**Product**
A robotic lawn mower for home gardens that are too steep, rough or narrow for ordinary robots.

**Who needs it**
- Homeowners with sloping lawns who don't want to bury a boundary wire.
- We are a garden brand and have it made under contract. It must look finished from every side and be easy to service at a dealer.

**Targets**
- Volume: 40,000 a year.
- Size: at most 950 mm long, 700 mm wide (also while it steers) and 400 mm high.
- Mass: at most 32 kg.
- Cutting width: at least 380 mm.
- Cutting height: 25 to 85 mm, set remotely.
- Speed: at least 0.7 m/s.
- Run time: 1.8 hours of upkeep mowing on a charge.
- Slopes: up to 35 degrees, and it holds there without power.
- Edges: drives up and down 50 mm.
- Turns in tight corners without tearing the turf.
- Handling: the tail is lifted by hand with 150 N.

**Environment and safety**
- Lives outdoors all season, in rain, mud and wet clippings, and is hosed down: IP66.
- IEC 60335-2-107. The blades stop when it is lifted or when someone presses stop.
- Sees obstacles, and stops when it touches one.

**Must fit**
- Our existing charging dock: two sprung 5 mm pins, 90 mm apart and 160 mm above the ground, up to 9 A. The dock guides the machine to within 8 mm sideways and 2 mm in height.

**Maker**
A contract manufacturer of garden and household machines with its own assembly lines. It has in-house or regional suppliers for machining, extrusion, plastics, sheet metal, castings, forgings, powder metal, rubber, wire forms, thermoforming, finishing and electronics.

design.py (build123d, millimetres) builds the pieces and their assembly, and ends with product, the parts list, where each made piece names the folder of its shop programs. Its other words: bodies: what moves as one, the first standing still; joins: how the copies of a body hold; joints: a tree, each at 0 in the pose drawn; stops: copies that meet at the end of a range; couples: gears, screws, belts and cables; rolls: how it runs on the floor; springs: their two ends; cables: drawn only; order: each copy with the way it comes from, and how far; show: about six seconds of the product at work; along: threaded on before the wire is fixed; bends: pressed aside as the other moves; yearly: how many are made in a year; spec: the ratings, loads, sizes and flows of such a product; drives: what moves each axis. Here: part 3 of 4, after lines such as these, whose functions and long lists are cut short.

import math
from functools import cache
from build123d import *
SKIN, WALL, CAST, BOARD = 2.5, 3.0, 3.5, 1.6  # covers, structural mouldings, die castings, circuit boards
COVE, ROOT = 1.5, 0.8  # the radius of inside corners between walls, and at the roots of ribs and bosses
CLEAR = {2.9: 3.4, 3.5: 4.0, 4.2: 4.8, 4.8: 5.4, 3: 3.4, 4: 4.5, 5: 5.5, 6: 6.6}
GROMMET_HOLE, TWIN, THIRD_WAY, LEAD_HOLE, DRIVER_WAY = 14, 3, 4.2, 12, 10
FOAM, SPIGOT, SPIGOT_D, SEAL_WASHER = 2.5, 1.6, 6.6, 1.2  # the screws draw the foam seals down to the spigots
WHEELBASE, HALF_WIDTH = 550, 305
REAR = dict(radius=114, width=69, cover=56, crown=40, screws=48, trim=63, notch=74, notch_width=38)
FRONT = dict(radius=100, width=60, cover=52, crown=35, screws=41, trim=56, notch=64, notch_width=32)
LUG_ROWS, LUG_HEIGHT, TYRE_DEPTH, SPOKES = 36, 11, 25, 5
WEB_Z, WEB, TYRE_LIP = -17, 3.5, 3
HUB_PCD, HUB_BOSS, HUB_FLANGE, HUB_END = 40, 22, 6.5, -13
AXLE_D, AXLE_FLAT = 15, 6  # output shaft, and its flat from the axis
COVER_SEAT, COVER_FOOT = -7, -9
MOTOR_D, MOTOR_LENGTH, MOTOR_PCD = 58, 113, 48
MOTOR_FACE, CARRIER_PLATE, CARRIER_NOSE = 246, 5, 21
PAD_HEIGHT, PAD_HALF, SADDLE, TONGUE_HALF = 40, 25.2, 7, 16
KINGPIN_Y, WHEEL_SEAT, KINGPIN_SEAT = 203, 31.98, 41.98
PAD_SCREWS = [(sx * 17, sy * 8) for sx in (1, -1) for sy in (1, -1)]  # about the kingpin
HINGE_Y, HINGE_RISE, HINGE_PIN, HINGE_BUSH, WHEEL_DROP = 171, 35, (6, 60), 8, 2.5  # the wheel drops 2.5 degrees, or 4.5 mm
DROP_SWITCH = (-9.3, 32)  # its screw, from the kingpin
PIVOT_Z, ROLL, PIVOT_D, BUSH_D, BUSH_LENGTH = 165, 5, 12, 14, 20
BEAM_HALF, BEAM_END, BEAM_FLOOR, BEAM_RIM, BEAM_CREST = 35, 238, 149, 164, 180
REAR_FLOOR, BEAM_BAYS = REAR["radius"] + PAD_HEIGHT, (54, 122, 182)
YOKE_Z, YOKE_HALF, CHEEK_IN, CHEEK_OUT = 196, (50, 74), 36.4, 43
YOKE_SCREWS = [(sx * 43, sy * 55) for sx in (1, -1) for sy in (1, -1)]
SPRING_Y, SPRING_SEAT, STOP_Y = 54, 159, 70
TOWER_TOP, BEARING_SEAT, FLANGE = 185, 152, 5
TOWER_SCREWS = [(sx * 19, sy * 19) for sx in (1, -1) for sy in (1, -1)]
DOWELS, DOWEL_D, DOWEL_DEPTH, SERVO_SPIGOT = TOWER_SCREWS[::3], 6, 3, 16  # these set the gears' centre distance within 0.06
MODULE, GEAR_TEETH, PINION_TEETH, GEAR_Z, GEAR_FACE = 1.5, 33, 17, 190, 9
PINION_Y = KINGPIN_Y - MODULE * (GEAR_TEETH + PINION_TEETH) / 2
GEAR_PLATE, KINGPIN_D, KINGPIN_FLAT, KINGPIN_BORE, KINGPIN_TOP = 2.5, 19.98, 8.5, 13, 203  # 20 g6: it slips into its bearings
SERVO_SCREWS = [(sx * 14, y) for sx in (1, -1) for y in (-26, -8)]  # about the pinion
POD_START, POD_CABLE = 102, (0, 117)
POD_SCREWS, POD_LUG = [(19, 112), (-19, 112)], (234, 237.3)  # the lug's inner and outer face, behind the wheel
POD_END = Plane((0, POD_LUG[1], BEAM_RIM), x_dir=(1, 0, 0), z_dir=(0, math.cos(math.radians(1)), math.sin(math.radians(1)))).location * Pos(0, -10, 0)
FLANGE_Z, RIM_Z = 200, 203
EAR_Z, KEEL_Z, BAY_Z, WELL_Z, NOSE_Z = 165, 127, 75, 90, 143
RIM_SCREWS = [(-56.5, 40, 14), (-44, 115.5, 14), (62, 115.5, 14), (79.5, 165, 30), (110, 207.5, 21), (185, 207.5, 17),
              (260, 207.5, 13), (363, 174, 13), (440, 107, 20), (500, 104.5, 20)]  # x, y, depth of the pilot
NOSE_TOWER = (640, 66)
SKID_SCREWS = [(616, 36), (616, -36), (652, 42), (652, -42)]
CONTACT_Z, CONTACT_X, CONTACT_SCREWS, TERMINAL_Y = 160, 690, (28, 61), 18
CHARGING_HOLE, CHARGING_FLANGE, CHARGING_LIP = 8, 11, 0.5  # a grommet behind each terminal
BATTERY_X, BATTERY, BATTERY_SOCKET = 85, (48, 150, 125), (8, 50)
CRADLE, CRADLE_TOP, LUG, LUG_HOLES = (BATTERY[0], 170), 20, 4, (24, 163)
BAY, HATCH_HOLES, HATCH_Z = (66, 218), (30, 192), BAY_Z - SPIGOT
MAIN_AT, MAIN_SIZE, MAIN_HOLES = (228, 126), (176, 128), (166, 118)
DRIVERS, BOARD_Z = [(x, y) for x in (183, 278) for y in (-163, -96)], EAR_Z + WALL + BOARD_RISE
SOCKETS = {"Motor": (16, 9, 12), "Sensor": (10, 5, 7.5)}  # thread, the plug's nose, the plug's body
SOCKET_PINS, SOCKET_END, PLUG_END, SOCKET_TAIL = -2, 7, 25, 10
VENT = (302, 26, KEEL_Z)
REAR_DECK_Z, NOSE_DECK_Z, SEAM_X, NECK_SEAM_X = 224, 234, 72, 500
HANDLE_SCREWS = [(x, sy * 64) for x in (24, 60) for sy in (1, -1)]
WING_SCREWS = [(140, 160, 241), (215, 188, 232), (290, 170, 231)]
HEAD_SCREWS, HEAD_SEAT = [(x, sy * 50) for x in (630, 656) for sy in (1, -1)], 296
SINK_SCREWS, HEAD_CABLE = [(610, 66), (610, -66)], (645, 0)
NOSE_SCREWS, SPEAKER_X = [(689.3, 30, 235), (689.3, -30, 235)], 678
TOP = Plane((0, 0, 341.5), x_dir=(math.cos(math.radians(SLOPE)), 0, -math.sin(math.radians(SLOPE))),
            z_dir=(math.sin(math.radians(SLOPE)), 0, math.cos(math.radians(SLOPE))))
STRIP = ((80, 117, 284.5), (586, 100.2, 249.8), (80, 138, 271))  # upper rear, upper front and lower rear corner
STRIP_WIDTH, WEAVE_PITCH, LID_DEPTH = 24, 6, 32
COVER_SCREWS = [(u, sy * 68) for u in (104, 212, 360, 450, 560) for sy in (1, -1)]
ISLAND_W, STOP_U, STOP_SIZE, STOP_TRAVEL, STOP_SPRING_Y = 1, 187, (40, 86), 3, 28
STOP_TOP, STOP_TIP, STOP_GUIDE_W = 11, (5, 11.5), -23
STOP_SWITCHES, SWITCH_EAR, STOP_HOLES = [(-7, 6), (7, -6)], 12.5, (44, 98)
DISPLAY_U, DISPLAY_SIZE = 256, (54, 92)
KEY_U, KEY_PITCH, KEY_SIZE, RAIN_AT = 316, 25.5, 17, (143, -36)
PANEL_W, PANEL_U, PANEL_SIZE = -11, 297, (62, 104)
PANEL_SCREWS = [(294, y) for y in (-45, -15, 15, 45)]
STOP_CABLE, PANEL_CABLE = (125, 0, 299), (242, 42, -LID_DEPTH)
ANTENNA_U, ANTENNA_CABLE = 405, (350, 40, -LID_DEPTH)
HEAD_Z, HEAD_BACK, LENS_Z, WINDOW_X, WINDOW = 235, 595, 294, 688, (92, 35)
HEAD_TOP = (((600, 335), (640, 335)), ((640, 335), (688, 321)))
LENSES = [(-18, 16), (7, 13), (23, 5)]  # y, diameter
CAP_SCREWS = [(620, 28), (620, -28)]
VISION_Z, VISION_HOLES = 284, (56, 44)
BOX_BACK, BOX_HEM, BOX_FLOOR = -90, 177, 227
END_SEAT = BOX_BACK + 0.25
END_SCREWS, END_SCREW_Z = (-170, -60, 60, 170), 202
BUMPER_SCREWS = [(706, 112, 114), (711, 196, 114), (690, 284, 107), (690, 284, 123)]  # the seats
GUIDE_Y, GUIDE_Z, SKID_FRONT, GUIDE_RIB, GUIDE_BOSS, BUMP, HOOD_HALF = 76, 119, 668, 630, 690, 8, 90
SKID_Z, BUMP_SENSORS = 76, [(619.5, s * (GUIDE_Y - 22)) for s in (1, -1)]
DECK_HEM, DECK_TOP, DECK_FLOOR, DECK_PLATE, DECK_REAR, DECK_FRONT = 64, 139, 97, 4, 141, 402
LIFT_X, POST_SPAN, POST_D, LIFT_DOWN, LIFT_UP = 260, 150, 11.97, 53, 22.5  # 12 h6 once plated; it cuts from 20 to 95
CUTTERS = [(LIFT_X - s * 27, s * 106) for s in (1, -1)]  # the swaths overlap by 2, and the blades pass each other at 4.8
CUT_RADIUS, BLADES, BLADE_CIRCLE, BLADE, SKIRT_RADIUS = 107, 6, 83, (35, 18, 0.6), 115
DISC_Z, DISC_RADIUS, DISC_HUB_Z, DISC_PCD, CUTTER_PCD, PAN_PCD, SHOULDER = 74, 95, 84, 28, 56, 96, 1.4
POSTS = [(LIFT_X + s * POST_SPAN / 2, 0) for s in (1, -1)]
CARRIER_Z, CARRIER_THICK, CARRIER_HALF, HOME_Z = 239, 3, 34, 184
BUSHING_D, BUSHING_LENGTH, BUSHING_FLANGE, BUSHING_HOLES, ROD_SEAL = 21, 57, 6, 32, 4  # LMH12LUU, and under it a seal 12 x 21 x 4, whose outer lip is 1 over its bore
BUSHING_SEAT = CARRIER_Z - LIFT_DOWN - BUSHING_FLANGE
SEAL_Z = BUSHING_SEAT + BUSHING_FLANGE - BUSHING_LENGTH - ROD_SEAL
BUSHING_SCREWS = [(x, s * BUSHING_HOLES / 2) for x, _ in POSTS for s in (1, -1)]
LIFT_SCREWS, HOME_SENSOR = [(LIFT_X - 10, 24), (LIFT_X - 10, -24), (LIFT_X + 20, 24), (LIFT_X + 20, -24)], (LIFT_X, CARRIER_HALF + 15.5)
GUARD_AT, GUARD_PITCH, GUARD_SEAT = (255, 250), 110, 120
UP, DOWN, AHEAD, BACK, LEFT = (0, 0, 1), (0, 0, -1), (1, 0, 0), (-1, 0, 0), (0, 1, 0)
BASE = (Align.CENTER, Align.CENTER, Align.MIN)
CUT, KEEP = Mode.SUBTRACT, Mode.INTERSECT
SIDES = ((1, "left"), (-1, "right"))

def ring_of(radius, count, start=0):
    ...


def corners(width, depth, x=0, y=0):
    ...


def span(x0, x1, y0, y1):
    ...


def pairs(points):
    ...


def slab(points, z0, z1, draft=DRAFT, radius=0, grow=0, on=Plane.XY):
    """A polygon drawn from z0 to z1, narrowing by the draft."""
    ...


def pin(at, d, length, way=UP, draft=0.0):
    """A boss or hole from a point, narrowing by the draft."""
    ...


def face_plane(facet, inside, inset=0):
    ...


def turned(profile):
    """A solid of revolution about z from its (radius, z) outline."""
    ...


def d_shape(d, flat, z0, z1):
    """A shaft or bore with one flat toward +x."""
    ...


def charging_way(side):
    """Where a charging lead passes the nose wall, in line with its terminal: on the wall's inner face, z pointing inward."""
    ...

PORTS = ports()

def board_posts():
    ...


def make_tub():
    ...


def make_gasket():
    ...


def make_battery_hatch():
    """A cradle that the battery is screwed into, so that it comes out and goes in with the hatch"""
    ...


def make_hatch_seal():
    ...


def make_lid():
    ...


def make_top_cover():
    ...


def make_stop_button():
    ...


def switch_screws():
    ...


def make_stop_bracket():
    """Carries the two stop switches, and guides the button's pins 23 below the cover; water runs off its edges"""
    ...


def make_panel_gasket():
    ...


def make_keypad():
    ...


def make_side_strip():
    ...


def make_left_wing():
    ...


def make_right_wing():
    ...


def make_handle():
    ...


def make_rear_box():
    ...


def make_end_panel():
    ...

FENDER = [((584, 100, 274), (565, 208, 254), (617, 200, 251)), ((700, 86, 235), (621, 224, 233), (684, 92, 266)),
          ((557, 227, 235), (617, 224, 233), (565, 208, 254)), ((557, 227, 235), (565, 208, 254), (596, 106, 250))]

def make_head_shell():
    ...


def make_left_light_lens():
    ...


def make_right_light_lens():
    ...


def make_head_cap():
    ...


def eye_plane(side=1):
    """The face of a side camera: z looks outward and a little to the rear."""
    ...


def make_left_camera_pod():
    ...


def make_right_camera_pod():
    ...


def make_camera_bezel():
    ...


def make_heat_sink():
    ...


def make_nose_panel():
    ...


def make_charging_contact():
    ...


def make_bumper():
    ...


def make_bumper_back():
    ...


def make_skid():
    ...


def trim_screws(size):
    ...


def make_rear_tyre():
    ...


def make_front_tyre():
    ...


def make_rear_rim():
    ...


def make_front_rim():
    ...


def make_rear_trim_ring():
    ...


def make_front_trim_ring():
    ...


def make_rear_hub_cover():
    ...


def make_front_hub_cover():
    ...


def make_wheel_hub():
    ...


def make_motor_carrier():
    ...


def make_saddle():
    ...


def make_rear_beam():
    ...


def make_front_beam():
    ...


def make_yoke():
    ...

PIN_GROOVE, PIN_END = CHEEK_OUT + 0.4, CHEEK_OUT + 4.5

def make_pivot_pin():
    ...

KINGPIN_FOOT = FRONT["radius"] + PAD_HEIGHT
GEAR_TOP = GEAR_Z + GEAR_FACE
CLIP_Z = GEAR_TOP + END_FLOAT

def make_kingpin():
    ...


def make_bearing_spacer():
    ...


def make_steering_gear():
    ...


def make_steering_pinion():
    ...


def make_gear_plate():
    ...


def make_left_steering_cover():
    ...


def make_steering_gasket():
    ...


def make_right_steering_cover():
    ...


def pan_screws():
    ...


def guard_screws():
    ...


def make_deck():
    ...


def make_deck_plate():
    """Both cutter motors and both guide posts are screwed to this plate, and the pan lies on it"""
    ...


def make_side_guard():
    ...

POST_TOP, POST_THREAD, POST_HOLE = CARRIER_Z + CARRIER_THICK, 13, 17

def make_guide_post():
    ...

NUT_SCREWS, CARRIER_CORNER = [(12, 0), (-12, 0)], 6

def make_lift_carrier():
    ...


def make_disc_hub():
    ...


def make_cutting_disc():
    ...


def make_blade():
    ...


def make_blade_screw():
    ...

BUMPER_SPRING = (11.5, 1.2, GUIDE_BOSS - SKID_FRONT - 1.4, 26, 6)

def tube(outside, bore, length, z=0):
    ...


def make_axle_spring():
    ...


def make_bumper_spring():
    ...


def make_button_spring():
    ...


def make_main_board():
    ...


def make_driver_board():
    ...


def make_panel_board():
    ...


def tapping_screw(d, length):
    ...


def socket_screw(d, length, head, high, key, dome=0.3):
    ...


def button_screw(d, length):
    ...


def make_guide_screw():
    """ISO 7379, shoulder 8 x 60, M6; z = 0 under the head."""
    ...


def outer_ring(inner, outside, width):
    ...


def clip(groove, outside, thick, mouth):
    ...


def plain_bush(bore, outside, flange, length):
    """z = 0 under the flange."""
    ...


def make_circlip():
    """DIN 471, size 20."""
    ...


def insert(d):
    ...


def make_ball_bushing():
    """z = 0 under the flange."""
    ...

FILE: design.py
def grommet(*ways, tail=6, hole=GROMMET_HOLE, flange=19, lip=1):
    """A split rubber plug that a lip holds behind the wall. ways: x, y and diameter of each cable."""
    r = hole / 2
    with BuildPart() as body:
        add(turned([(0, 2), (flange / 2, 2), (flange / 2, 0), (r + lip / 2, 0), (r + lip / 2, -WALL), (r + lip, -WALL), (r + lip, -WALL - 1),
                    (r - 0.5, -WALL - tail), (0, -WALL - tail)]))
        for x, y, d in ways:
            add(pin((x, y, 2), d + 0.05, WALL + tail + 2, DOWN), mode=CUT)
    return body.part


BUSH_WAYS = [(-2, 0, 5), (3.4, 0, 3)]


def make_cable_bush():
    r = KINGPIN_BORE / 2
    with BuildPart() as bush:
        add(turned([(0, 1.5), (8, 1.5), (8, 0), (r + 0.15, 0), (r + 0.15, -9), (r - 0.4, -10), (0, -10)]))
        add([pin((x, y, 1.5), d + 0.05, 11.5, DOWN) for x, y, d in BUSH_WAYS], mode=CUT)
    return bush.part


def socket(thread, nose, _):
    """z = 0 on the wall's outer face; the flange inside has a groove for an O-ring."""
    r, flange = thread / 2, -WALL - 3
    return turned([(0, SOCKET_PINS), (nose / 2, SOCKET_PINS), (nose / 2, SOCKET_END), (r, SOCKET_END), (r, -WALL - 1.15), (r + 2, -WALL - 1.15), (r + 2, -WALL), (r + 3, -WALL),
                   (r + 3, flange), (r - 2, flange), (r - 2, -WALL - SOCKET_TAIL), (0, -WALL - SOCKET_TAIL)])


def socket_nut(thread, *_):
    with BuildPart() as nut:
        with BuildSketch():
            RegularPolygon(thread / 2 + 1.5, 6, major_radius=False, rotation=30)
            Circle(thread / 2, mode=CUT)
        extrude(amount=3)
    return nut.part


def plug(_, nose, body):
    """A moulded-on plug that is pushed into its socket, and seals there; its key is inside."""
    return turned([(0, -1), (nose / 2 - 0.4, -1), (nose / 2 + 0.1, 0), (nose / 2 + 0.1, SOCKET_END), (body / 2, SOCKET_END), (body / 2, PLUG_END - 6),
                   (body / 2 - 2, PLUG_END), (0, PLUG_END)])


def make_ring_terminal():
    """It lies under a contact's inner screw; its barrel points back through the nose panel."""
    reach = CONTACT_SCREWS[0] - TERMINAL_Y
    with BuildPart() as terminal:
        add([pin((0, 0, 0), 7.5, 0.8), slab(span(0, reach, -2, 2), 0, 0.8, 0), pin((reach, 0, 0.8), 5, 7, DOWN)])
        add(pin((0, 0, 0), 3.7, 0.8), mode=CUT)
    return terminal.part


SHAFT_END = HALF_WIDTH + HUB_END - MOTOR_FACE - 0.4


def make_wheel_motor():
    r = MOTOR_D / 2
    with BuildPart() as motor:
        add(turned([(0, -MOTOR_LENGTH), (r - 2, -MOTOR_LENGTH), (r, 2 - MOTOR_LENGTH), (r, -58), (r - 0.6, -57.5), (r, -57), (r, 0), (12, 0), (12, 3),
                    (9.55, 3), (9.55, -20), (0, -20)]))
        add(pin((0, r - 1, KINGPIN_Y - MOTOR_FACE), 9, 6, LEFT))  # the lead's gland
        add([pin((x, y, 0), 4, 9, DOWN) for x, y in ring_of(MOTOR_PCD / 2, 4, 45)], mode=CUT)
    return motor.part


def make_wheel_shaft():
    with BuildPart() as shaft:
        add([pin((0, 0, -20), 19, 20 + CARRIER_PLATE), pin((0, 0, CARRIER_PLATE), AXLE_D, 9), d_shape(AXLE_D, AXLE_FLAT, CARRIER_PLATE + 9, SHAFT_END)])
        add(pin((0, 0, SHAFT_END), 6, 14, DOWN), mode=CUT)
    return shaft.part


def make_steering_motor():
    with BuildPart() as motor:
        add([slab(span(-18, 18, -35, 11), 0, -31, 0, 4), pin((0, 0, 0), SERVO_SPIGOT - 0.03, 2)])
        add([pin((0, 0, 2), 12.1, 14, DOWN), *(pin((x, y, 0), 3, 7, DOWN) for x, y in SERVO_SCREWS)], mode=CUT)
    return motor.part


def make_steering_shaft():
    with BuildPart() as shaft:
        add([pin((0, 0, -12), 12, 12 + GEAR_Z - TOWER_TOP), d_shape(8, 3, GEAR_Z - TOWER_TOP, GEAR_TOP - TOWER_TOP - 0.3)])
        add(pin((0, 0, GEAR_TOP - TOWER_TOP), 4, 11, DOWN), mode=CUT)
    return shaft.part


def make_cutter_motor():
    with BuildPart() as motor:
        add(turned([(0, 20), (6.05, 20), (6.05, -2), (13, -2), (13, 0), (35, 0), (35, 38), (30, 44), (0, 44)]))
        add([pin((x, y, 0), 4, 9) for x, y in ring_of(CUTTER_PCD / 2, 4, 45)], mode=CUT)
    return motor.part


def make_cutter_shaft():
    shoulder, end = DISC_HUB_Z + 9 - DECK_FLOOR, DISC_HUB_Z - WALL + 0.3 - DECK_FLOOR
    with BuildPart() as shaft:
        add([pin((0, 0, shoulder), 12, 20 - shoulder), d_shape(8, 3, end, shoulder)])
        add(pin((0, 0, end), 4, 11), mode=CUT)
    return shaft.part


LIFT_SEAT = KEEL_Z + WALL + 12


def make_lift_motor():
    with BuildPart() as motor:
        add(slab(span(-20, 28, -16, 16), -10, 16, 0, 3))
        add(pin((28, 0, 3), 25, 28, AHEAD))
        add(slab(span(-16, 26, -29, 29), 0, 3, 0, 3))
        add([pin((0, 0, 4), 8.1, 12), *(pin((x - LIFT_X, y, 0), CLEAR[3.5], 3) for x, y in LIFT_SCREWS)], mode=CUT)
    return motor.part


def make_lead_screw():
    return turned([(0, 4), (4, 4), (4, 131), (3, 132), (0, 132)])


def make_lead_nut():
    with BuildPart() as nut:
        add([slab(corners(32, 14), 0, -5, 0, 5), pin((0, 0, 0), 10.2, 10)])
        add([pin((0, 0, -5), 8.06, 15), *(pin((x, y, -5), 3, 5) for x, y in NUT_SCREWS)], mode=CUT)
    return nut.part


def make_battery():
    with BuildPart() as pack:
        Box(*BATTERY, align=BASE)
        fillet(pack.edges().filter_by(Axis.Z), 6)
        fillet(pack.edges().group_by(Axis.Z)[0], COVE)
        add(slab(corners(LUG_HOLES[0] + 10, LUG_HOLES[1] + 9), CRADLE_TOP, CRADLE_TOP + LUG, 0, 4))
        add([pin((x, y, CRADLE_TOP), CLEAR[4.2], LUG) for x, y in corners(*LUG_HOLES)], mode=CUT)
        add(slab(corners(12, 22, *BATTERY_SOCKET), BATTERY[2], BATTERY[2] + 8, 0, 1))  # keyed socket
    return pack.part


def make_front_window():
    with BuildPart() as glass:
        add(slab(corners(*WINDOW), 0, 1, 0, 4))
        chamfer(glass.edges().group_by(Axis.Z)[0], 0.3)  # its seamed edge clears the recess's round corner
    return glass.part


def make_stop_switch():
    with BuildPart() as switch:
        add([slab(span(-4, 9, -3, 3), 0, 6.5, 0, 0.5), slab(span(8, SWITCH_EAR + 3.5, -3, 3), 0, 2, 0, 0.5), pin((0, 0, 6.5), 4, 1.2)])
        add(pin((SWITCH_EAR, 0, 0), CLEAR[2.9], 2), mode=CUT)
    return switch.part


def make_proximity_switch():
    with BuildPart() as switch:
        add([slab(span(-4, 4, -4, 4), 0, 2, 0), slab(span(4, 14, -5, 5), 0, 7, 0, 1)])
        add(pin((0, 0, 0), CLEAR[2.9], 2), mode=CUT)
    return switch.part


def make_display():
    with BuildPart() as display:
        add([slab(corners(*DISPLAY_SIZE), 0, 1, 0, 5), slab(corners(*DISPLAY_SIZE), 0, -4, 0, 5, -3.3)])
    return display.part


def make_rain_sensor():
    with BuildPart() as sensor:
        add([slab(corners(14, 22), 0, 1, 0, 2), slab(corners(18, 26), 0, -4, 0, 2)])
        add([pin((0, y, 1), 3, 1.2) for y in (5, -5)])
    return sensor.part


def make_antenna():
    with BuildPart() as antenna:
        add([slab(corners(50, 50), 0, 4, 0, 3), slab(corners(36, 36), 4, 10, 0, 3)])
    return antenna.part


def make_vision_computer():
    with BuildPart() as module:
        add([slab(corners(66, 54), 0, 2, 0, 2), slab(corners(28, 22), 0, -6, 0), slab(corners(44, 34), 2, 8, 0)])
        add([pin((x, y, 0), CLEAR[2.9], 2) for x, y in corners(*VISION_HOLES)], mode=CUT)
    return module.part


def make_front_camera():
    with BuildPart() as camera:
        add([slab(corners(84, 22), 0, -2, 0, 2), slab(corners(62, 22), -8, 6, 0, 2), *(pin((y, 0, 6), d - 1, 4.5) for y, d in LENSES)])
        add([pin((s * 38, 0, -2), CLEAR[2.9], 2) for s in (1, -1)], mode=CUT)
    return camera.part


def make_speaker():
    with BuildPart() as speaker:
        add(slab(corners(20, 40), 0, 8, 0, 2))
        add(slab(span(-14, 14, 2, 6), 9, 10, 0, on=Plane.YZ), mode=CUT)
    return speaker.part


def make_side_camera():
    with BuildPart() as camera:
        add([slab(corners(16, 16), -3, -15, 0, 1), pin((0, 0, -3), 10, 2, UP, 20)])
    return camera.part


# ======== Where every copy sits, on which body, and in which order it is fitted
PLACES, BODIES, JOINS = {}, {"frame": []}, []


def seat(point, way=UP, x_dir=None):
    return Location(Plane(point, x_dir=x_dir, z_dir=way))


def fit(piece, body, *places):
    """Adds copies of a piece to a body, and gives their names."""
    first = len(PLACES.setdefault(piece, []))
    PLACES[piece] += places or [Location()]
    names = [f"{piece}-{k + 1}" for k in range(first, len(PLACES[piece]))]
    BODIES.setdefault(body, []).extend(names)
    return names


def put(names, way=None, travel=60):
    return {"put": names, "from": list(way), "travel": travel} if way else {"put": names}


def screws(piece, body, points, way, frame=Location(), travel=22):
    """The step that drives screws from one side."""
    out = (frame * Location(way)).position - frame.position
    return put(fit(piece, body, *(frame * seat(p, way) for p in points)), [round(v, 4) for v in out], travel)


def group(name, steps, way, travel):
    return [{"group": name, "steps": steps}, put(["@" + name], way, travel)]


def joined(how, names, other):
    JOINS.extend([name, other[0], how] for name in names)
    return names


def minus(way):
    return [-v for v in way]


def wheel_frame(x, size, side, y=HALF_WIDTH):
    return seat((x, side * y, size["radius"]), (0, side, 0), (-side, 0, 0))

def wheel_drive(x, size, side, body, name):
    """Gearmotor, bearing, seal and hub in their carrier, which is hinged on its saddle."""
    at, face, out = wheel_frame(x, size, side, MOTOR_FACE), wheel_frame(x, size, side), (0, side, 0)
    arm, wheel, pad = name + " carrier", name + " wheel", Pos(x, side * KINGPIN_Y, size["radius"] + PAD_HEIGHT) * Rot(0, 0, 90 - side * 90)
    carrier, saddle, bearing = fit("Motor carrier", arm, at), fit("Saddle", body, pad), at * Pos(0, 0, CARRIER_PLATE)
    on_hinge = lambda dx, way: seat((x + dx, side * HINGE_Y, size["radius"] + HINGE_RISE), way)
    sensor = [put(saddle), put(fit("Proximity switch", body, pad * Pos(*DROP_SWITCH, -SADDLE - 2)), DOWN),
              screws("Screw M3", body, [(*DROP_SWITCH, -SADDLE - 2)], DOWN, pad)]
    return [put(carrier),
            put(joined("press", fit("Wheel bearing outer ring", arm, bearing), carrier) + fit("Wheel bearing inner ring", wheel, bearing), out),
            put(joined("press", fit("Shaft seal", arm, at * Pos(0, 0, CARRIER_NOSE - 5.8)), carrier), out),
            *(put(joined("press", fit("Hinge bush", arm, on_hinge(-way[0] * (PAD_HALF + 1.1), way)), carrier), way, 12) for way in (AHEAD, BACK)),
            put(fit("Wheel motor", arm, at) + fit("Wheel shaft", wheel, at), minus(out), 130),
            screws("Motor screw", arm, [(*p, CARRIER_PLATE) for p in ring_of(MOTOR_PCD / 2, 4, 45)], UP, at),
            {"group": name + " saddle", "steps": sensor}, {"put": [f"@{name} saddle"], "path": [[0, -side * 8, 0], [0, 0, 40]]},
            put(joined("press", fit("Hinge pin", body, on_hinge(-HINGE_PIN[1] / 2, AHEAD)), saddle), AHEAD, 70),
            put(fit("Wheel hub", wheel, face), out),
            screws("Washer M6", wheel, [(0, 0, HUB_END)], UP, face),
            screws("Screw M6", wheel, [(0, 0, HUB_END + 1.6)], UP, face)]


def road_wheel(x, size, side, kind, wheel):
    face, out = wheel_frame(x, size, side), (0, side, 0)
    rim_copy = fit(kind + " rim", wheel, face)
    return [*group(wheel + " rim", [put(rim_copy), put(joined("press", fit(kind + " tyre", wheel, face), rim_copy), out, 90),
                                    put(fit(kind + " trim ring", wheel, face), out),
                                    screws("Small screw", wheel, [(*p, WEB_Z) for p in trim_screws(size)], DOWN, face, 60)], out, 100),
            screws("Screw M5x10", wheel, [(*p, WEB_Z + WEB) for p in ring_of(HUB_PCD / 2, SPOKES, 90)], UP, face),
            put(fit(kind + " hub cover", wheel, face), out),
            screws("Cover screw", wheel, [(*p, COVER_SEAT) for p in ring_of(size["screws"], SPOKES, 90)], UP, face)]


def steering_unit(side, hand):
    """Bearings, kingpin with its wheel drive, and the greased gear stage under its sealed cover, at one end of the front beam."""
    axle, knuckle, pinion, beam = "front axle", hand + " knuckle", hand + " pinion", ["Front beam-1"]
    end = Pos(WHEELBASE, 0, 0) * Rot(0, 0, 90 - side * 90)
    king, servo = end * Pos(0, KINGPIN_Y, 0), end * Pos(0, PINION_Y, 0)
    kingpin = fit("Kingpin", knuckle, king)
    bearing = lambda z: put(joined("press", fit("Kingpin bearing outer ring", axle, king * Pos(0, 0, z)), beam)
                            + fit("Kingpin bearing inner ring", knuckle, king * Pos(0, 0, z)), UP)
    drive = wheel_drive(WHEELBASE, FRONT, side, knuckle, hand + " front")
    drive += [put(kingpin, UP), screws("Screw M5x12", knuckle, [(*p, KINGPIN_FOOT + FLANGE) for p in PAD_SCREWS], UP, king)]
    motor = [put(fit("Gear plate", axle, king * Pos(0, 0, TOWER_TOP))),
             put(fit("Steering motor", axle, servo * Pos(0, 0, TOWER_TOP)) + fit("Steering shaft", pinion, servo * Pos(0, 0, TOWER_TOP)), DOWN),
             screws("Screw M3", axle, [(*p, TOWER_TOP + GEAR_PLATE) for p in SERVO_SCREWS], UP, servo)]
    return [bearing(BEARING_SEAT), put(fit("Bearing spacer", axle, king * Pos(0, 0, BEARING_SEAT + 12)), UP), bearing(TOWER_TOP - 12),
            put(fit("Hollow dowel", axle, *(king * Pos(*p, TOWER_TOP - DOWEL_DEPTH) for p in DOWELS)), UP),
            put(fit("Steering gasket", axle, end * Pos(0, 0, BEAM_RIM)), UP),
            put(joined("press", fit("Steering grommet", axle, end * Pos(*POD_CABLE, BEAM_FLOOR + CAST)), beam), UP),
            *group(hand + " steering motor", motor, UP, 70),
            screws("Screw M4x12", axle, [(*p, TOWER_TOP + GEAR_PLATE) for p in TOWER_SCREWS], UP, king),
            *group(knuckle + " unit", drive, DOWN, 90),
            put(fit("Steering gear", knuckle, king), UP), put(joined("snap", fit("Circlip", knuckle, king * Pos(0, 0, CLIP_Z)), kingpin), UP, 30),
            put(joined("press", fit("Cable bush", knuckle, king * Pos(0, 0, KINGPIN_TOP)), kingpin), UP),
            put(fit("Steering pinion", pinion, servo), UP),
            screws("Washer M4", pinion, [(0, 0, GEAR_TOP)], UP, servo), screws("Screw M4", pinion, [(0, 0, GEAR_TOP + 1)], UP, servo),
            put(fit(hand.capitalize() + " steering cover", axle, Pos(WHEELBASE, 0, 0)), UP, 90),
            screws("Cover screw", axle, [(*p, BEAM_RIM - CAST) for p in POD_SCREWS], DOWN, end, 26), screws("Screw M3", axle, [(0, 0, 0)], UP, end * POD_END, 12)]


def rocking_axle(x, kind):
    """A beam with all that it carries, hung in its yoke and screwed under the tub."""
    body, at = kind.lower() + " axle", Pos(x, 0, 0)
    beam = fit(kind + " beam", body, at)
    steps = [put(beam)] + [put(joined("press", fit("Bush", body, seat((x + way[0] * BEAM_HALF, 0, PIVOT_Z), way)), beam), way) for way in (AHEAD, BACK)]
    for side, hand in SIDES:
        if kind == "Front":
            steps += steering_unit(side, hand)
        else:
            steps += group(hand + " rear drive", wheel_drive(x, REAR, side, body, hand + " rear"), DOWN, 60)
            steps.append(screws("Screw M5x10", body, [(dx, side * KINGPIN_Y + dy, REAR_FLOOR + CAST) for dx, dy in PAD_SCREWS], UP, travel=35))
    steps += [put(fit("Axle spring", "frame", *(Pos(x, s * SPRING_Y, SPRING_SEAT) for s in (1, -1))), UP),
              put(fit("Yoke", "frame", at), UP), put(fit("Pivot pin", "frame", seat((x, 0, PIVOT_Z), AHEAD)), AHEAD, 110),
              put(fit("E-clip", "frame", *(seat((x + s * PIN_GROOVE, 0, PIVOT_Z), (s, 0, 0), (0, s, 0)) for s in (1, -1))), DOWN, 30)]
    way = [[0, 0, -60], [10 * (kind == "Front"), 0, -10], [0, 0, -150]]  # the front one passes the sockets a little ahead
    return [{"group": body + " unit", "steps": steps}, {"put": [f"@{body} unit"], "path": way},
            screws("Yoke screw", "frame", [(*p, YOKE_Z) for p in YOKE_SCREWS], DOWN, at, 50)]


def cutter(centre, hand):
    """Hub, disc and blades on one cutter motor."""
    disc, at = hand + " disc", Pos(*centre, 0) * Rot(0, 0, 0 if hand == "left" else 30)
    dish, spots = fit("Cutting disc", disc, at), [at * Rot(0, 0, 60 * k) * Pos(BLADE_CIRCLE, 0, DISC_Z) for k in range(BLADES)]
    blades = [fit("Blade", f"{hand} blade {k + 1}", p * Pos(0, 0, -SHOULDER))[0] for k, p in enumerate(spots)]
    below = [p * seat((0, 0, 0), DOWN) for p in spots]
    return [put(fit("Disc hub", disc, at), DOWN), screws("Washer M4", disc, [(0, 0, DISC_HUB_Z - WALL)], DOWN, at),
            screws("Screw M4", disc, [(0, 0, DISC_HUB_Z - WALL - 1)], DOWN, at),
            *group(disc + " unit", [put(dish), put(joined("press", fit("Insert M4", disc, *below), dish), DOWN),
                                    put(blades, DOWN), put(fit("Blade screw", disc, *below), DOWN)], DOWN, 60),
            screws("Disc screw", disc, [(*p, DISC_HUB_Z - WALL) for p in ring_of(DISC_PCD / 2, 3)], DOWN, at)]


def deck_steps():
    at = {hand: Pos(*centre, DECK_FLOOR) * Rot(0, 0, 0 if hand == "left" else 30) for centre, (_, hand) in zip(CUTTERS, SIDES)}
    under = DECK_FLOOR - DECK_PLATE
    steps = [put(fit("Deck", "deck")), put(fit("Deck plate", "deck", Pos(LIFT_X, 0, under)), DOWN),
             screws("Body screw", "deck", [(*p, under) for p in pan_screws()], DOWN)]
    for centre, (_, hand) in zip(CUTTERS, SIDES):
        steps += [put(fit("Cutter motor", "deck", Pos(*centre, DECK_FLOOR)) + fit("Cutter shaft", hand + " disc", at[hand]), UP, 70),
                  screws("Screw M4", "deck", [(*p, under) for p in ring_of(CUTTER_PCD / 2, 4, 45)], DOWN, Pos(*centre, 0))]
    steps += [put(fit("Side guard", "deck", *(Pos(x, y, 0) for x, y in pairs([GUARD_AT]))), DOWN, 70),
              screws("Body screw", "deck", [(*p, GUARD_SEAT - WALL) for p in guard_screws()], DOWN, travel=75)]
    return [*group("deck unit", steps, DOWN, 120), screws("Washer M6", "deck", [(*p, under) for p in POSTS], DOWN),
            screws("Screw M6", "deck", [(*p, under - 1.6) for p in POSTS], DOWN)]


def outward(wall):
    return [round(v, 4) for v in wall.z_dir]


def socket_steps():
    """Each socket goes in from inside with its lead, which is plugged to its board before the lid goes on."""
    steps = []
    for name, (kind, wall) in PORTS.items():
        parts = [put(fit(kind + " socket", "frame", wall.location)), put(fit(kind + " socket ring", "frame", wall.location * Pos(0, 0, -WALL - 0.6)), outward(wall), 15)]
        steps += [*group(name + " socket", parts, minus(outward(wall)), 14), put(fit(kind + " socket nut", "frame", wall.location), outward(wall), 12)]
    return steps


def plug_steps(*ends):
    """Plugs the leads of a unit in from outside."""
    steps = []
    for name in (f"{hand} {end}" for end in ends for _, hand in SIDES):
        kind, wall = PORTS[name]
        number = [other for other in PORTS if PORTS[other][0] == kind].index(name) + 1
        steps.append(put(joined("press", fit(kind + " plug", "frame", wall.location), [f"{kind} socket-{number}"]), outward(wall), 12))
    return steps


def tub_steps():
    tub, lift = fit("Tub", "frame"), Pos(LIFT_X, 0, LIFT_SEAT)
    outside = [charging_way(side).location * Pos(0, 0, -WALL) * Rot(0, 180, 0) for side, _ in SIDES]
    return [put(tub), *socket_steps(), put(joined("press", fit("Vent plug", "frame", Pos(*VENT) * Pos(0, 0, WALL)), tub), UP),
            put(joined("press", fit("Charging grommet", "frame", *outside), tub), [round(-v, 4) for v in charging_way(1).z_dir], 25),
            put(joined("press", fit("Rod seal", "frame", *(Pos(*p, SEAL_Z) for p in POSTS)), tub), DOWN, 20),
            put(fit("O-ring", "frame", *(Pos(*p, BUSHING_SEAT - 0.95) for p in POSTS)), UP),
            put(fit("Ball bushing", "frame", *(Pos(*p, BUSHING_SEAT) for p in POSTS)), UP, 90),
            screws("Cover screw", "frame", [(*p, BUSHING_SEAT + BUSHING_FLANGE - 4.1) for p in BUSHING_SCREWS], UP),
            put(fit("Proximity switch", "frame", Pos(*HOME_SENSOR, HOME_Z) * Rot(0, 0, -90)), UP),
            screws("Small screw", "frame", [(*HOME_SENSOR, HOME_Z + 2)], UP),
            put(fit("Lift motor", "frame", lift) + fit("Lead screw", "lift screw", lift) + fit("Lead nut", "lift carrier", Pos(LIFT_X, 0, CARRIER_Z)), UP, 90),
            screws("Cover screw", "frame", [(*p, LIFT_SEAT + 3) for p in LIFT_SCREWS], UP),
            put(fit("Lift carrier", "lift carrier", Pos(LIFT_X, 0, CARRIER_Z)), UP),
            screws("Screw M3", "lift carrier", [(LIFT_X + x, y, POST_TOP) for x, y in NUT_SCREWS], UP),
            put(fit("Guide post", "deck", *(Pos(*p, DECK_FLOOR) for p in POSTS)), UP, 150),
            screws("Washer M6", "deck", [(*p, POST_TOP) for p in POSTS], UP), screws("Screw M6", "deck", [(*p, POST_TOP + 1.6) for p in POSTS], UP),
            put(fit("Main board", "frame", Pos(*MAIN_AT, BOARD_Z)) + fit("Driver board", "frame", *(Pos(*p, BOARD_Z) for p in DRIVERS)), UP, 120),
            screws("Small screw", "frame", [(*p, BOARD_Z + BOARD) for p in board_posts()], UP),
            put(fit("Gasket", "frame", Pos(0, 0, RIM_Z)), UP)]


def battery_steps():
    at = Pos(BATTERY_X, 0, HATCH_Z)
    cradle = [put(fit("Battery hatch", "frame", at)), put(fit("Hatch seal", "frame", at), UP), put(fit("Battery", "frame", at), UP),
              screws("Short screw", "frame", [(*p, CRADLE_TOP + LUG) for p in corners(*LUG_HOLES)], UP, at)]
    return [*group("battery", cradle, DOWN, 130), screws("Body screw", "frame", [(*p, -WALL) for p in corners(*HATCH_HOLES)], DOWN, at)]


def sealed_screws(points, frame=Location(), travel=22):
    """Screws that pass the lid from inside, each on its sealing washer."""
    return [screws("Sealing washer", "frame", points, DOWN, frame, travel),
            screws("Body screw", "frame", [(x, y, z - SEAL_WASHER) for x, y, z in points], DOWN, frame, travel)]


CROWN, CROWN_UP = TOP.location, [round(v, 4) for v in TOP.z_dir]


def cover_steps():
    cover, under, below = fit("Top cover", "frame", CROWN), ISLAND_W - SKIN, minus(CROWN_UP)
    stop = CROWN * Pos(STOP_U, 0, 0)
    switches = [put(fit("Stop bracket", "frame", stop)),
                put(fit("Stop switch", "frame", *(stop * Pos(u, y, PANEL_W) * Rot(0, 0, 180 * (u > 0)) for u, y in STOP_SWITCHES)), CROWN_UP),
                screws("Small screw", "frame", [(*p, PANEL_W + 2) for p in switch_screws()], UP, stop)]
    return [put(cover), put(joined("glue", fit("Display", "frame", CROWN * Pos(DISPLAY_U, 0, ISLAND_W - 1)), cover), CROWN_UP),
            put(joined("glue", fit("Rain sensor", "frame", CROWN * Pos(*RAIN_AT, under)), cover), below),
            put(fit("Stop button", "stop button", stop) + fit("Keypad", "frame", CROWN * Pos(KEY_U, 0, 0)), below),
            put(joined("press", fit("Button tip", "stop button", *(stop * Pos(*p, STOP_TOP - SKIN) for p in STOP_SWITCHES)), ["Stop button-1"]), below),
            put(fit("Button spring", "frame", *(stop * Pos(0, s * STOP_SPRING_Y, PANEL_W) for s in (1, -1))), below),
            *group("stop switches", switches, below, 40), screws("Small screw", "frame", [(*p, PANEL_W - SKIN) for p in corners(*STOP_HOLES)], DOWN, stop),
            put(fit("Panel board", "frame", CROWN * Pos(PANEL_U, 0, PANEL_W - BOARD)), below),
            screws("Small screw", "frame", [(*p, PANEL_W - BOARD) for p in PANEL_SCREWS], DOWN, CROWN)]


def mirrored(plane, side):
    flip = lambda v: (v.X, side * v.Y, v.Z)
    return seat(flip(plane.origin), flip(plane.z_dir), flip(plane.x_dir))


def strip_plane():
    face, (a, b) = face_plane(STRIP, (200, 0, 230)), map(Vector, STRIP[:2])
    run = (b - a).normalized()
    return Plane((a + b) / 2 - face.z_dir * SKIN + face.z_dir.cross(run) * STRIP_WIDTH / 2, x_dir=run, z_dir=face.z_dir)


def lamp_plane():
    face = face_plane(FENDER[1], (620, 150, 240), SKIN)
    return Plane(face.intersect(Axis((0, 148, 241.5), AHEAD)), x_dir=face.z_dir.cross(Vector(UP)), z_dir=-face.z_dir)


def head_steps():
    shell = fit("Head shell", "frame")
    steps = [put(shell)]
    for side, hand in SIDES:
        eye, out, hand = eye_plane(side).location, [round(v, 4) for v in eye_plane(side).z_dir], hand.capitalize()
        pod, bezel, lens = fit(hand + " camera pod", "frame"), fit("Camera bezel", "frame", eye), fit(hand + " light lens", "frame")
        steps += [put(joined("glue", pod, shell), (0, side, 0)),
                  *group(hand + " camera", [put(joined("glue", bezel, pod)), put(joined("glue", fit("Side camera", "frame", eye), bezel), minus(out))], UP, 50),
                  *group(hand + " light", [put(joined("glue", lens, shell)),
                                           put(joined("glue", fit("LED strip", "frame", mirrored(lamp_plane(), side)), lens), BACK)], DOWN, 40)]
    return steps + [put(fit("Head cap", "frame"), UP), screws("Small screw", "frame", [(*p, HEAD_TOP[0][0][1] - SKIN) for p in CAP_SCREWS], DOWN)]


def lid_steps():
    lid, vision = fit("Lid", "frame"), seat((HEAD_BACK + 14, 0, VISION_Z), AHEAD, LEFT)
    tail = [put(fit("Rear box", "frame")), put(fit("End panel", "frame"), BACK),
            screws("Short screw", "frame", [(END_SEAT + WALL + 0.05, y, END_SCREW_Z) for y in END_SCREWS], AHEAD)]
    sink = [put(fit("Heat sink", "frame")), put(fit("Vision computer", "frame", vision), AHEAD),
            screws("Small screw", "frame", [(*p, 2) for p in corners(*VISION_HOLES)], UP, vision)]
    return [put(lid), put(joined("press", fit("Sensor grommet", "frame", Pos(*STOP_CABLE)) + fit("Twin grommet", "frame", Pos(*HEAD_CABLE, NOSE_DECK_Z)), lid), UP),
            put(joined("press", fit("Grommet", "frame", CROWN * Pos(*ANTENNA_CABLE), CROWN * Pos(*PANEL_CABLE)), lid), CROWN_UP),
            put(joined("glue", fit("Panel gasket", "frame", CROWN * Pos(0, 0, -LID_DEPTH)), lid), CROWN_UP),
            put(joined("glue", fit("Antenna", "frame", CROWN * Pos(ANTENNA_U, 0, -LID_DEPTH)) + fit("Speaker", "frame", Pos(SPEAKER_X, 0, NOSE_DECK_Z)), lid), UP),
            *(put(joined("glue", fit("Side strip", "frame", mirrored(strip_plane(), side)), lid), (0, side * 0.6, 0.8)) for side, _ in SIDES),
            *group("tail", tail, BACK, 160), put(fit("Handle", "frame"), UP, 130),
            screws("Body screw", "frame", [(*p, BOX_FLOOR + 3.5) for p in HANDLE_SCREWS], UP),
            *group("cover", cover_steps(), CROWN_UP, 80),
            *sealed_screws([(*p, -LID_DEPTH - WALL) for p in COVER_SCREWS], CROWN),
            put(fit("Left wing", "frame") + fit("Right wing", "frame"), UP, 230),
            *sealed_screws([(x, y, z - WALL) for x, y, z in pairs(WING_SCREWS)], travel=50),
            *group("computer", sink, UP, 110), screws("Short screw", "frame", [(*p, NOSE_DECK_Z + 3.3) for p in SINK_SCREWS], UP),
            *group("head", head_steps(), UP, 120), *sealed_screws([(*p, HEAD_SEAT - WALL) for p in HEAD_SCREWS], travel=90)]


def nose_steps():
    nose, camera = fit("Nose panel", "frame"), seat((WINDOW_X - 11, 0, LENS_Z), AHEAD, LEFT)
    steps = [put(nose), put(joined("glue", fit("Front window", "frame", seat((WINDOW_X, 0, LENS_Z), AHEAD, LEFT)), nose), AHEAD),
             put(fit("Front camera", "frame", camera), BACK), screws("Small screw", "frame", [(s * 38, 0, -2) for s in (1, -1)], DOWN, camera)]
    return [*group("nose", steps, AHEAD, 70), screws("Small screw", "frame", [(x + SKIN, y, z) for x, y, z in NOSE_SCREWS], AHEAD, travel=35),
            put(fit("Charging contact", "frame", *(seat((CONTACT_X, s * sum(CONTACT_SCREWS) / 2, CONTACT_Z), AHEAD, LEFT) for s in (1, -1))), AHEAD),
            put(fit("Ring terminal", "frame", *(seat((CONTACT_X + 1, s * CONTACT_SCREWS[0], CONTACT_Z), AHEAD, (0, -s, 0)) for s in (1, -1))), AHEAD, 15),
            screws("Cover screw", "frame", [(CONTACT_X + thick, s * y, CONTACT_Z) for y, thick in zip(CONTACT_SCREWS, (1.8, 1)) for s in (1, -1)], AHEAD)]


def bumper_steps():
    guides, back = [(s * GUIDE_Y, GUIDE_Z) for s in (1, -1)], fit("Bumper back", "bumper")
    bar = [put(back), put(joined("press", fit("Insert M6", "bumper", *(seat((GUIDE_BOSS, *p), BACK) for p in guides)), back), BACK),
           put(fit("Bumper", "bumper"), AHEAD), screws("Short screw", "bumper", pairs(BUMPER_SCREWS), BACK)]
    steps = [put(fit("Skid", "frame")), screws("Washer M8", "frame", [(GUIDE_BOSS - BUMPER_SPRING[2] - 1.6, *p) for p in guides], AHEAD),
             put(fit("Bumper spring", "frame", *(seat((GUIDE_BOSS, *p), BACK) for p in guides)), AHEAD),
             *group("bar", bar, AHEAD, 60), screws("Guide screw", "bumper", [(GUIDE_RIB, *p) for p in guides], BACK, travel=80),
             put(fit("Proximity switch", "frame", *(Pos(x, y, GUIDE_Z - 4) * Rot(0, 0, math.copysign(90, y)) for x, y in BUMP_SENSORS)), UP),
             screws("Small screw", "frame", [(*p, GUIDE_Z - 2) for p in BUMP_SENSORS], UP)]
    return [*group("front guard", steps, DOWN, 90), screws("Body screw", "frame", [(*p, NOSE_Z - WALL) for p in SKID_SCREWS], DOWN, travel=70)]


ORDER = [*tub_steps(), *group("upper body", lid_steps(), UP, 260),
         screws("Body screw", "frame", [(x, y, FLANGE_Z) for x, y, *_ in pairs([*RIM_SCREWS, NOSE_TOWER])], DOWN, travel=75),
         *nose_steps(), *rocking_axle(0, "Rear"), *plug_steps("rear wheel", "rear drop"),
         *rocking_axle(WHEELBASE, "Front"), *plug_steps("front wheel", "steering", "front drop"),
         *plug_steps("bump"), *bumper_steps(), *plug_steps("cutter"), *deck_steps(),  # skid and deck are plugged in before they are raised
         *(step for x, size, kind in ((0, REAR, "Rear"), (WHEELBASE, FRONT, "Front")) for side, hand in SIDES
           for step in road_wheel(x, size, side, kind, f"{hand} {kind.lower()} wheel")),
         *(step for centre, (_, hand) in zip(CUTTERS, SIDES) for step in cutter(centre, hand)), *battery_steps()]


def copies(name, piece):
    return [place * piece for place in PLACES[name]]


if __name__ == "__main__":
    assembly = Compound(children=[
        *copies("Tub", make_tub()),  # Tub
        *copies("Gasket", make_gasket()),  # Gasket
        *copies("Lid", make_lid()),  # Lid
        *copies("Battery hatch", make_battery_hatch()),  # Battery hatch
        *copies("Hatch seal", make_hatch_seal()),  # Hatch seal
        *copies("Top cover", make_top_cover()),  # Top cover
        *copies("Stop button", make_stop_button()),  # Stop button
        *copies("Stop bracket", make_stop_bracket()),  # Stop bracket
        *copies("Panel gasket", make_panel_gasket()),  # Panel gasket
        *copies("Keypad", make_keypad()),  # Keypad
        *copies("Side strip", make_side_strip()),  # Side strip
        *copies("Left wing", make_left_wing()),  # Left wing
        *copies("Right wing", make_right_wing()),  # Right wing
        *copies("Handle", make_handle()),  # Handle
        *copies("Rear box", make_rear_box()),  # Rear box
        *copies("End panel", make_end_panel()),  # End panel
        *copies("Head shell", make_head_shell()),  # Head shell
        *copies("Head cap", make_head_cap()),  # Head cap
        *copies("Left camera pod", make_left_camera_pod()),  # Left camera pod
        *copies("Right camera pod", make_right_camera_pod()),  # Right camera pod
        *copies("Camera bezel", make_camera_bezel()),  # Camera bezel
        *copies("Left light lens", make_left_light_lens()),  # Left light lens
        *copies("Right light lens", make_right_light_lens()),  # Right light lens
        *copies("Heat sink", make_heat_sink()),  # Heat sink
        *copies("Nose panel", make_nose_panel()),  # Nose panel
        *copies("Charging contact", make_charging_contact()),  # Charging contact
        *copies("Bumper", make_bumper()),  # Bumper
        *copies("Bumper back", make_bumper_back()),  # Bumper back
        *copies("Skid", make_skid()),  # Skid
        *copies("Rear tyre", make_rear_tyre()),  # Rear tyre
        *copies("Front tyre", make_front_tyre()),  # Front tyre
        *copies("Rear rim", make_rear_rim()),  # Rear rim
        *copies("Front rim", make_front_rim()),  # Front rim
        *copies("Rear trim ring", make_rear_trim_ring()),  # Rear trim ring
        *copies("Front trim ring", make_front_trim_ring()),  # Front trim ring
        *copies("Rear hub cover", make_rear_hub_cover()),  # Rear hub cover
        *copies("Front hub cover", make_front_hub_cover()),  # Front hub cover
        *copies("Wheel hub", make_wheel_hub()),  # Wheel hub
        *copies("Motor carrier", make_motor_carrier()),  # Motor carrier
        *copies("Saddle", make_saddle()),  # Saddle
        *copies("Rear beam", make_rear_beam()),  # Rear beam
        *copies("Front beam", make_front_beam()),  # Front beam
        *copies("Yoke", make_yoke()),  # Yoke
        *copies("Pivot pin", make_pivot_pin()),  # Pivot pin
        *copies("Kingpin", make_kingpin()),  # Kingpin
        *copies("Bearing spacer", make_bearing_spacer()),  # Bearing spacer
        *copies("Steering gear", make_steering_gear()),  # Steering gear
        *copies("Steering pinion", make_steering_pinion()),  # Steering pinion
        *copies("Gear plate", make_gear_plate()),  # Gear plate
        *copies("Left steering cover", make_left_steering_cover()),  # Left steering cover
        *copies("Right steering cover", make_right_steering_cover()),  # Right steering cover
        *copies("Steering gasket", make_steering_gasket()),  # Steering gasket
        *copies("Deck", make_deck()),  # Deck
        *copies("Deck plate", make_deck_plate()),  # Deck plate
        *copies("Side guard", make_side_guard()),  # Side guard
        *copies("Guide post", make_guide_post()),  # Guide post
        *copies("Lift carrier", make_lift_carrier()),  # Lift carrier
        *copies("Disc hub", make_disc_hub()),  # Disc hub
        *copies("Cutting disc", make_cutting_disc()),  # Cutting disc
        *copies("Blade", make_blade()),  # Blade
        *copies("Blade screw", make_blade_screw()),  # Blade screw
        *copies("Axle spring", make_axle_spring()),  # Axle spring
        *copies("Bumper spring", make_bumper_spring()),  # Bumper spring
        *copies("Button spring", make_button_spring()),  # Button spring
        *copies("Main board", make_main_board()),  # Main board
        *copies("Driver board", make_driver_board()),  # Driver board
        *copies("Panel board", make_panel_board()),  # Panel board
        *copies("Wheel motor", make_wheel_motor()),  # Wheel motor
        *copies("Wheel shaft", make_wheel_shaft()),  # Wheel shaft
        *copies("Steering motor", make_steering_motor()),  # Steering motor
        *copies("Steering shaft", make_steering_shaft()),  # Steering shaft
        *copies("Cutter motor", make_cutter_motor()),  # Cutter motor
        *copies("Cutter shaft", make_cutter_shaft()),  # Cutter shaft
        *copies("Lift motor", make_lift_motor()),  # Lift motor
        *copies("Lead screw", make_lead_screw()),  # Lead screw
        *copies("Lead nut", make_lead_nut()),  # Lead nut
        *copies("Battery", make_battery()),  # Battery
        *copies("Proximity switch", make_proximity_switch()),  # Proximity switch
        *copies("Stop switch", make_stop_switch()),  # Stop switch
        *copies("Motor socket", socket(*SOCKETS["Motor"])),  # Motor socket
        *copies("Motor socket nut", socket_nut(*SOCKETS["Motor"])),  # Motor socket nut
        *copies("Motor socket ring", Torus(SOCKETS["Motor"][0] / 2 + 0.75, 0.75)),  # Motor socket ring
        *copies("Motor plug", plug(*SOCKETS["Motor"])),  # Motor plug
        *copies("Sensor socket", socket(*SOCKETS["Sensor"])),  # Sensor socket
        *copies("Sensor socket nut", socket_nut(*SOCKETS["Sensor"])),  # Sensor socket nut
        *copies("Sensor socket ring", Torus(SOCKETS["Sensor"][0] / 2 + 0.75, 0.75)),  # Sensor socket ring
        *copies("Sensor plug", plug(*SOCKETS["Sensor"])),  # Sensor plug
        *copies("Ring terminal", make_ring_terminal()),  # Ring terminal
        *copies("Display", make_display()),  # Display
        *copies("Rain sensor", make_rain_sensor()),  # Rain sensor
        *copies("Antenna", make_antenna()),  # Antenna
        *copies("Vision computer", make_vision_computer()),  # Vision computer
        *copies("Front camera", make_front_camera()),  # Front camera
        *copies("Side camera", make_side_camera()),  # Side camera
        *copies("Speaker", make_speaker()),  # Speaker
        *copies("Front window", make_front_window()),  # Front window
        *copies("LED strip", slab(corners(64, 7), 0, 2, 0)),  # LED strip
        *copies("Wheel bearing outer ring", outer_ring(20.4, 32, 9)),  # Wheel bearing outer ring
        *copies("Wheel bearing inner ring", tube(20.4, 15, 9)),  # Wheel bearing inner ring
        *copies("Kingpin bearing outer ring", outer_ring(27, 42, 12)),  # Kingpin bearing outer ring
        *copies("Kingpin bearing inner ring", tube(27, 20, 12)),  # Kingpin bearing inner ring
        *copies("Shaft seal", tube(32.2, HUB_BOSS, 5)),  # Shaft seal
        *copies("Rod seal", tube(BUSHING_D + 1, POST_D, ROD_SEAL)),  # Rod seal
        *copies("Ball bushing", make_ball_bushing()),  # Ball bushing
        *copies("O-ring", Torus(BUSHING_D / 2 + 0.75, 0.75)),  # O-ring
        *copies("Button tip", pin((0, 0, 0), *STOP_TIP, DOWN)),  # Button tip
        *copies("Cable bush", make_cable_bush()),  # Cable bush
        *copies("Bush", plain_bush(PIVOT_D, BUSH_D, 20, BUSH_LENGTH)),  # Bush
        *copies("Hinge bush", plain_bush(HINGE_PIN[0], HINGE_BUSH, 12, 6)),  # Hinge bush
        *copies("Hinge pin", turned([(0, 0), (2.4, 0), (3, 0.6), (3, HINGE_PIN[1] - 0.6), (2.4, HINGE_PIN[1]), (0, HINGE_PIN[1])])),  # Hinge pin
        *copies("Hollow dowel", tube(DOWEL_D - 0.02, 4.3, 5)),  # Hollow dowel
        *copies("Grommet", grommet((0, 0, 5))),  # Grommet
        *copies("Twin grommet", grommet((0, TWIN, 5), (0, -TWIN, 5))),  # Twin grommet
        *copies("Charging grommet", grommet((0, 0, 5), hole=CHARGING_HOLE, flange=CHARGING_FLANGE, lip=CHARGING_LIP)),  # Charging grommet
        *copies("Steering grommet", grommet((TWIN, 0, 5), (-TWIN, 0, 5), (0, THIRD_WAY, 3))),  # Steering grommet
        *copies("Sensor grommet", grommet(*((*p, 3) for p in ring_of(TWIN, 3)))),  # Sensor grommet
        *copies("Vent plug", grommet(tail=2.5)),  # Vent plug
        *copies("Circlip", make_circlip()),  # Circlip
        *copies("E-clip", clip(9, 18.5, 1.1, 7.6)),  # E-clip
        *copies("Insert M4", insert(4)),  # Insert M4
        *copies("Insert M6", insert(6)),  # Insert M6
        *copies("Washer M4", tube(12, 4.3, 1)),  # Washer M4
        *copies("Washer M6", tube(18, 6.4, 1.6)),  # Washer M6
        *copies("Washer M8", tube(16, 8.4, 1.6)),  # Washer M8
        *copies("Sealing washer", tube(9, 4.3, SEAL_WASHER)),  # Sealing washer
        *copies("Guide screw", make_guide_screw()),  # Guide screw
        *copies("Small screw", tapping_screw(2.9, 9.5)),  # Small screw
        *copies("Cover screw", tapping_screw(3.5, 13)),  # Cover screw

        *copies("Short screw", tapping_screw(4.2, 13)),  # Short screw
        *copies("Body screw", tapping_screw(4.2, 16)),  # Body screw
        *copies("Yoke screw", tapping_screw(4.8, 16)),  # Yoke screw
        *copies("Motor screw", socket_screw(4, 12, 7, 4, 3)),  # Motor screw
        *copies("Screw M3", button_screw(3, 8)),  # Screw M3
        *copies("Screw M4", button_screw(4, 10)),  # Screw M4
        *copies("Screw M4x12", button_screw(4, 12)),  # Screw M4x12
        *copies("Disc screw", button_screw(4, 8)),  # Disc screw
        *copies("Screw M5x10", button_screw(5, 10)),  # Screw M5x10
        *copies("Screw M5x12", button_screw(5, 12)),  # Screw M5x12
        *copies("Screw M6", button_screw(6, 12)),  # Screw M6
    ])


# ======== The product
GREY, BLACK, DARK, TYRE = "#c3cad3 plastic", "#1c1c1e plastic", "#2b2c2f plastic", "#29292b rubber"
MADE = {
    "Tub": ("PP-GF30", BLACK),
    "Gasket": ("foam", "black foam"),
    "Lid": ("ASA", BLACK),
    "Battery hatch": ("PP-GF30", BLACK),
    "Hatch seal": ("foam", "black foam"),
    "Top cover": ("ASA", GREY),
    "Stop button": ("PC", "#ee2a2e plastic"),
    "Stop bracket": ("PA6-GF30", BLACK),
    "Panel gasket": ("foam", "black foam"),  # as the gasket, and self-adhesive
    "Keypad": ("silicone", "#2a2a2c rubber"),
    "Side strip": ("PC", "#6d6a68 plastic"),
    "Left wing": ("ASA", GREY),
    "Right wing": ("ASA", GREY),
    "Handle": ("PA6-GF30", BLACK),
    "Rear box": ("PP-GF30", BLACK),
    "End panel": ("PP-GF30", DARK),
    "Head shell": ("ASA", GREY),
    "Head cap": ("ASA", GREY),
    "Left camera pod": ("ASA", GREY),
    "Right camera pod": ("ASA", GREY),
    "Camera bezel": ("ASA", BLACK),
    "Left light lens": ("PC", "white plastic"),
    "Right light lens": ("PC", "white plastic"),
    "Heat sink": ("aluminium A380", "#aeb8c4 paint"),
    "Nose panel": ("PC", DARK),
    "Charging contact": ("brass C260", "nickel"),
    "Bumper": ("ASA", DARK),
    "Bumper back": ("ASA", DARK),
    "Skid": ("PP-GF30", BLACK),
    "Rear tyre": ("rubber NR", TYRE),
    "Front tyre": ("rubber NR", TYRE),
    "Rear rim": ("PA6-GF30", BLACK),
    "Front rim": ("PA6-GF30", BLACK),
    "Rear trim ring": ("ASA", GREY),
    "Front trim ring": ("ASA", GREY),
    "Rear hub cover": ("ASA", "#3f3f42 plastic"),
    "Front hub cover": ("ASA", "#3f3f42 plastic"),
    "Wheel hub": ("sintered steel", "blackened steel"),
    "Motor carrier": ("aluminium A380", "black paint"),
    "Saddle": ("aluminium A380", "black paint"),
    "Rear beam": ("aluminium A380", "black paint"),
    "Front beam": ("aluminium A380", "#2b2c2f paint"),
    "Yoke": ("aluminium A380", "black paint"),
    "Pivot pin": ("stainless steel 303", "stainless steel"),
    "Kingpin": ("steel C45", "zinc steel"),
    "Bearing spacer": ("aluminium 6061-T6", "aluminium"),
    "Steering gear": ("sintered steel", "blackened steel"),
    "Steering pinion": ("sintered steel", "blackened steel"),
    "Gear plate": ("galvanised steel DX51D", "zinc steel"),
    "Left steering cover": ("ASA", BLACK),
    "Right steering cover": ("ASA", BLACK),
    "Steering gasket": ("foam", "black foam"),
    "Deck": ("PP-GF30", BLACK),
    "Deck plate": ("aluminium 5052-H32", "aluminium"),
    "Side guard": ("PP", BLACK),
    "Guide post": ("bearing steel 100Cr6", "chrome"),
    "Lift carrier": ("galvanised steel DX51D", "zinc steel"),
    "Disc hub": ("sintered stainless steel", "stainless steel"),
    "Cutting disc": ("PA6-GF30", BLACK),
    "Blade": ("stainless steel 420", "stainless steel"),
    "Blade screw": ("bolt steel 23MnB4", "zinc steel"),
    "Axle spring": ("spring steel", "black paint"),
    "Bumper spring": ("stainless steel 304", "stainless steel"),
    "Button spring": ("stainless steel 304", "stainless steel"),
    "Main board": ("FR4", "green"),
    "Driver board": ("FR4", "green"),
    "Panel board": ("FR4", "green"),
}


def tapped(d, pitch, points, way, depth):
    return [{"male": False, "d": d, "pitch": pitch, "from": list(p), "to": list(Vector(p) + Vector(way) * depth)} for p in points]


def unit(name, finish, grams, material=None, **more):
    return {"bought": name, "finish": finish, "grams": grams, **({"material": material} if material else {}), **more}


WHEEL_MOTOR = "brushless gear motor 58 mm, 24 V 80 W, 45:1, Hall sensors, spring-applied brake 0.3 N m, 18 V 0.25 A, IP67"
STEERING_MOTOR = "brushless gear motor 24 V 20 W, 100:1, absolute magnetic encoder on the output, IP67"
CUTTER_MOTOR = "brushless motor 70 mm, 24 V 180 W, 2800 rpm, Hall sensors, sealed 608 bearings, IP67"
LIFT_MOTOR = "worm gear motor 24 V 8 W with Tr8x2 lead screw, flange nut and pulse encoder"
STAINLESS = "stainless steel 304"
BOUGHT = {
    "Wheel motor": unit(WHEEL_MOTOR, "black paint", 1300, threads=tapped(4, 0.7, [(*p, 0) for p in ring_of(MOTOR_PCD / 2, 4, 45)], DOWN, 9)),
    "Wheel shaft": unit(WHEEL_MOTOR, "steel", 130, threads=tapped(6, 1, [(0, 0, SHAFT_END)], DOWN, 14)),
    "Steering motor": unit(STEERING_MOTOR, "black paint", 210, threads=tapped(3, 0.5, [(*p, 0) for p in SERVO_SCREWS], DOWN, 7)),
    "Steering shaft": unit(STEERING_MOTOR, "steel", 20, threads=tapped(4, 0.7, [(0, 0, GEAR_TOP - TOWER_TOP - 0.3)], DOWN, 10.7)),
    "Cutter motor": unit(CUTTER_MOTOR, "aluminium", 700, threads=tapped(4, 0.7, [(*p, 0) for p in ring_of(CUTTER_PCD / 2, 4, 45)], UP, 9)),
    "Cutter shaft": unit(CUTTER_MOTOR, "steel", 26, threads=tapped(4, 0.7, [(0, 0, DISC_HUB_Z - WALL + 0.3 - DECK_FLOOR)], UP, 11)),
    "Lift motor": unit(LIFT_MOTOR, "zinc steel", 170),
    "Lead screw": unit(LIFT_MOTOR, "stainless steel", 38),
    "Lead nut": unit(LIFT_MOTOR, "brass", 14, threads=tapped(3, 0.5, [(*p, 0) for p in NUT_SCREWS], DOWN, 5)),
    "Battery": unit("lithium-ion battery pack 21.6 V 13 Ah, 80 A peak, with protection board, fuse and thermistor", "#30343a plastic", 1800),
    "Proximity switch": unit("potted inductive proximity switch 5 V, range 3 mm on all metals, with lead", "black plastic", 4),
    "Stop switch": unit("sealed microswitch, normally closed, gold contacts, IP67, with lead", "black plastic", 3),
    **{name: part for (kind, (thread, *_)), ways in zip(SOCKETS.items(), ("3 x 20 A + 8 signals", "3 signals")) for name, part in (
        (kind + " socket", unit(f"keyed bulkhead socket M{thread}x1, {ways}, IP67, with lead", "black plastic", thread / 2, "PA6",
                                threads=[{"male": True, "d": thread, "pitch": 1, "from": [0, 0, -1], "to": [0, 0, SOCKET_END]}])),
        (kind + " socket nut", unit(f"lock nut M{thread}x1", "nickel", thread / 6, "brass C360", threads=tapped(thread, 1, [(0, 0, 0)], UP, 3))),
        (kind + " socket ring", {"bought": f"ORING {thread}x1.5"}),
        (kind + " plug", unit(f"keyed moulded-on push plug, {ways}, IP67", "black rubber", thread / 3, "TPE")))},
    "Ring terminal": unit("tinned ring terminal 3.7, 1.5 mm2", "nickel", 0.6, "copper"),
    "Display": unit("serial colour TFT display module 3.5 inch, 5 V, UART, with its own controller, picture memory and cover glass", "#0c0d0f plastic", 35),
    "Rain sensor": unit("rain sensor with two stainless pins", "#9aa1a8 plastic", 4),
    "Antenna": unit("active RTK satellite patch antenna 3.3 V", "#d9d2c0 plastic", 45),
    "Vision computer": unit("potted vision computer module 5 V 8 W with RTK receiver, Wi-Fi, 4G and audio output", "#1d5c34 plastic", 60),
    "Front camera": unit("sealed camera module 140 degrees with time-of-flight sensor and lamp, 5 V", "black plastic", 30),
    "Side camera": unit("sealed camera module 140 degrees, 5 V", "#4a4f58 plastic", 8),
    "Speaker": unit("speaker box 8 ohm 1 W, 40 x 20 x 8, IP67", "black plastic", 9),
    "Front window": unit("coated cover glass 92 x 35 x 1", "clear", 8, "glass"),
    "LED strip": unit("potted LED strip 5 V 0.5 W", "white plastic", 2),
    "Wheel bearing outer ring": {"bought": "BEARING 6002"},
    "Wheel bearing inner ring": {"bought": "BEARING 6002"},
    "Kingpin bearing outer ring": unit("sealed ball bearing 6004-2RS", "steel", 50),
    "Kingpin bearing inner ring": unit("sealed ball bearing 6004-2RS", "steel", 19),
    "Shaft seal": unit("double-lip shaft seal 22 x 32 x 5", "black rubber", 4, "rubber NBR"),
    "Rod seal": unit("rod seal with wiper lip 12 x 21 x 4", "black rubber", 1.5, "rubber NBR"),
    "Ball bushing": unit("nickel-plated flanged linear ball bushing LMH12LUU, 12 x 21 x 57, sealed", "nickel", 100),
    "O-ring": {"bought": "ORING 21x1.5"},
    "Button tip": unit("silicone cord 5 x 11.5, 50 Shore A", "white rubber", 0.3, "silicone"),
    "Cable bush": unit("split rubber cable bush for a 13 mm hole, two ways", "black rubber", 1.2, "rubber EPDM"),
    "Bush": unit("flanged polymer plain bearing 12 x 14 x 20", "#55585c plastic", 1.5, "acetal (POM)"),
    "Hinge bush": unit("flanged polymer plain bearing 6 x 8 x 6", "#55585c plastic", 0.3, "acetal (POM)"),
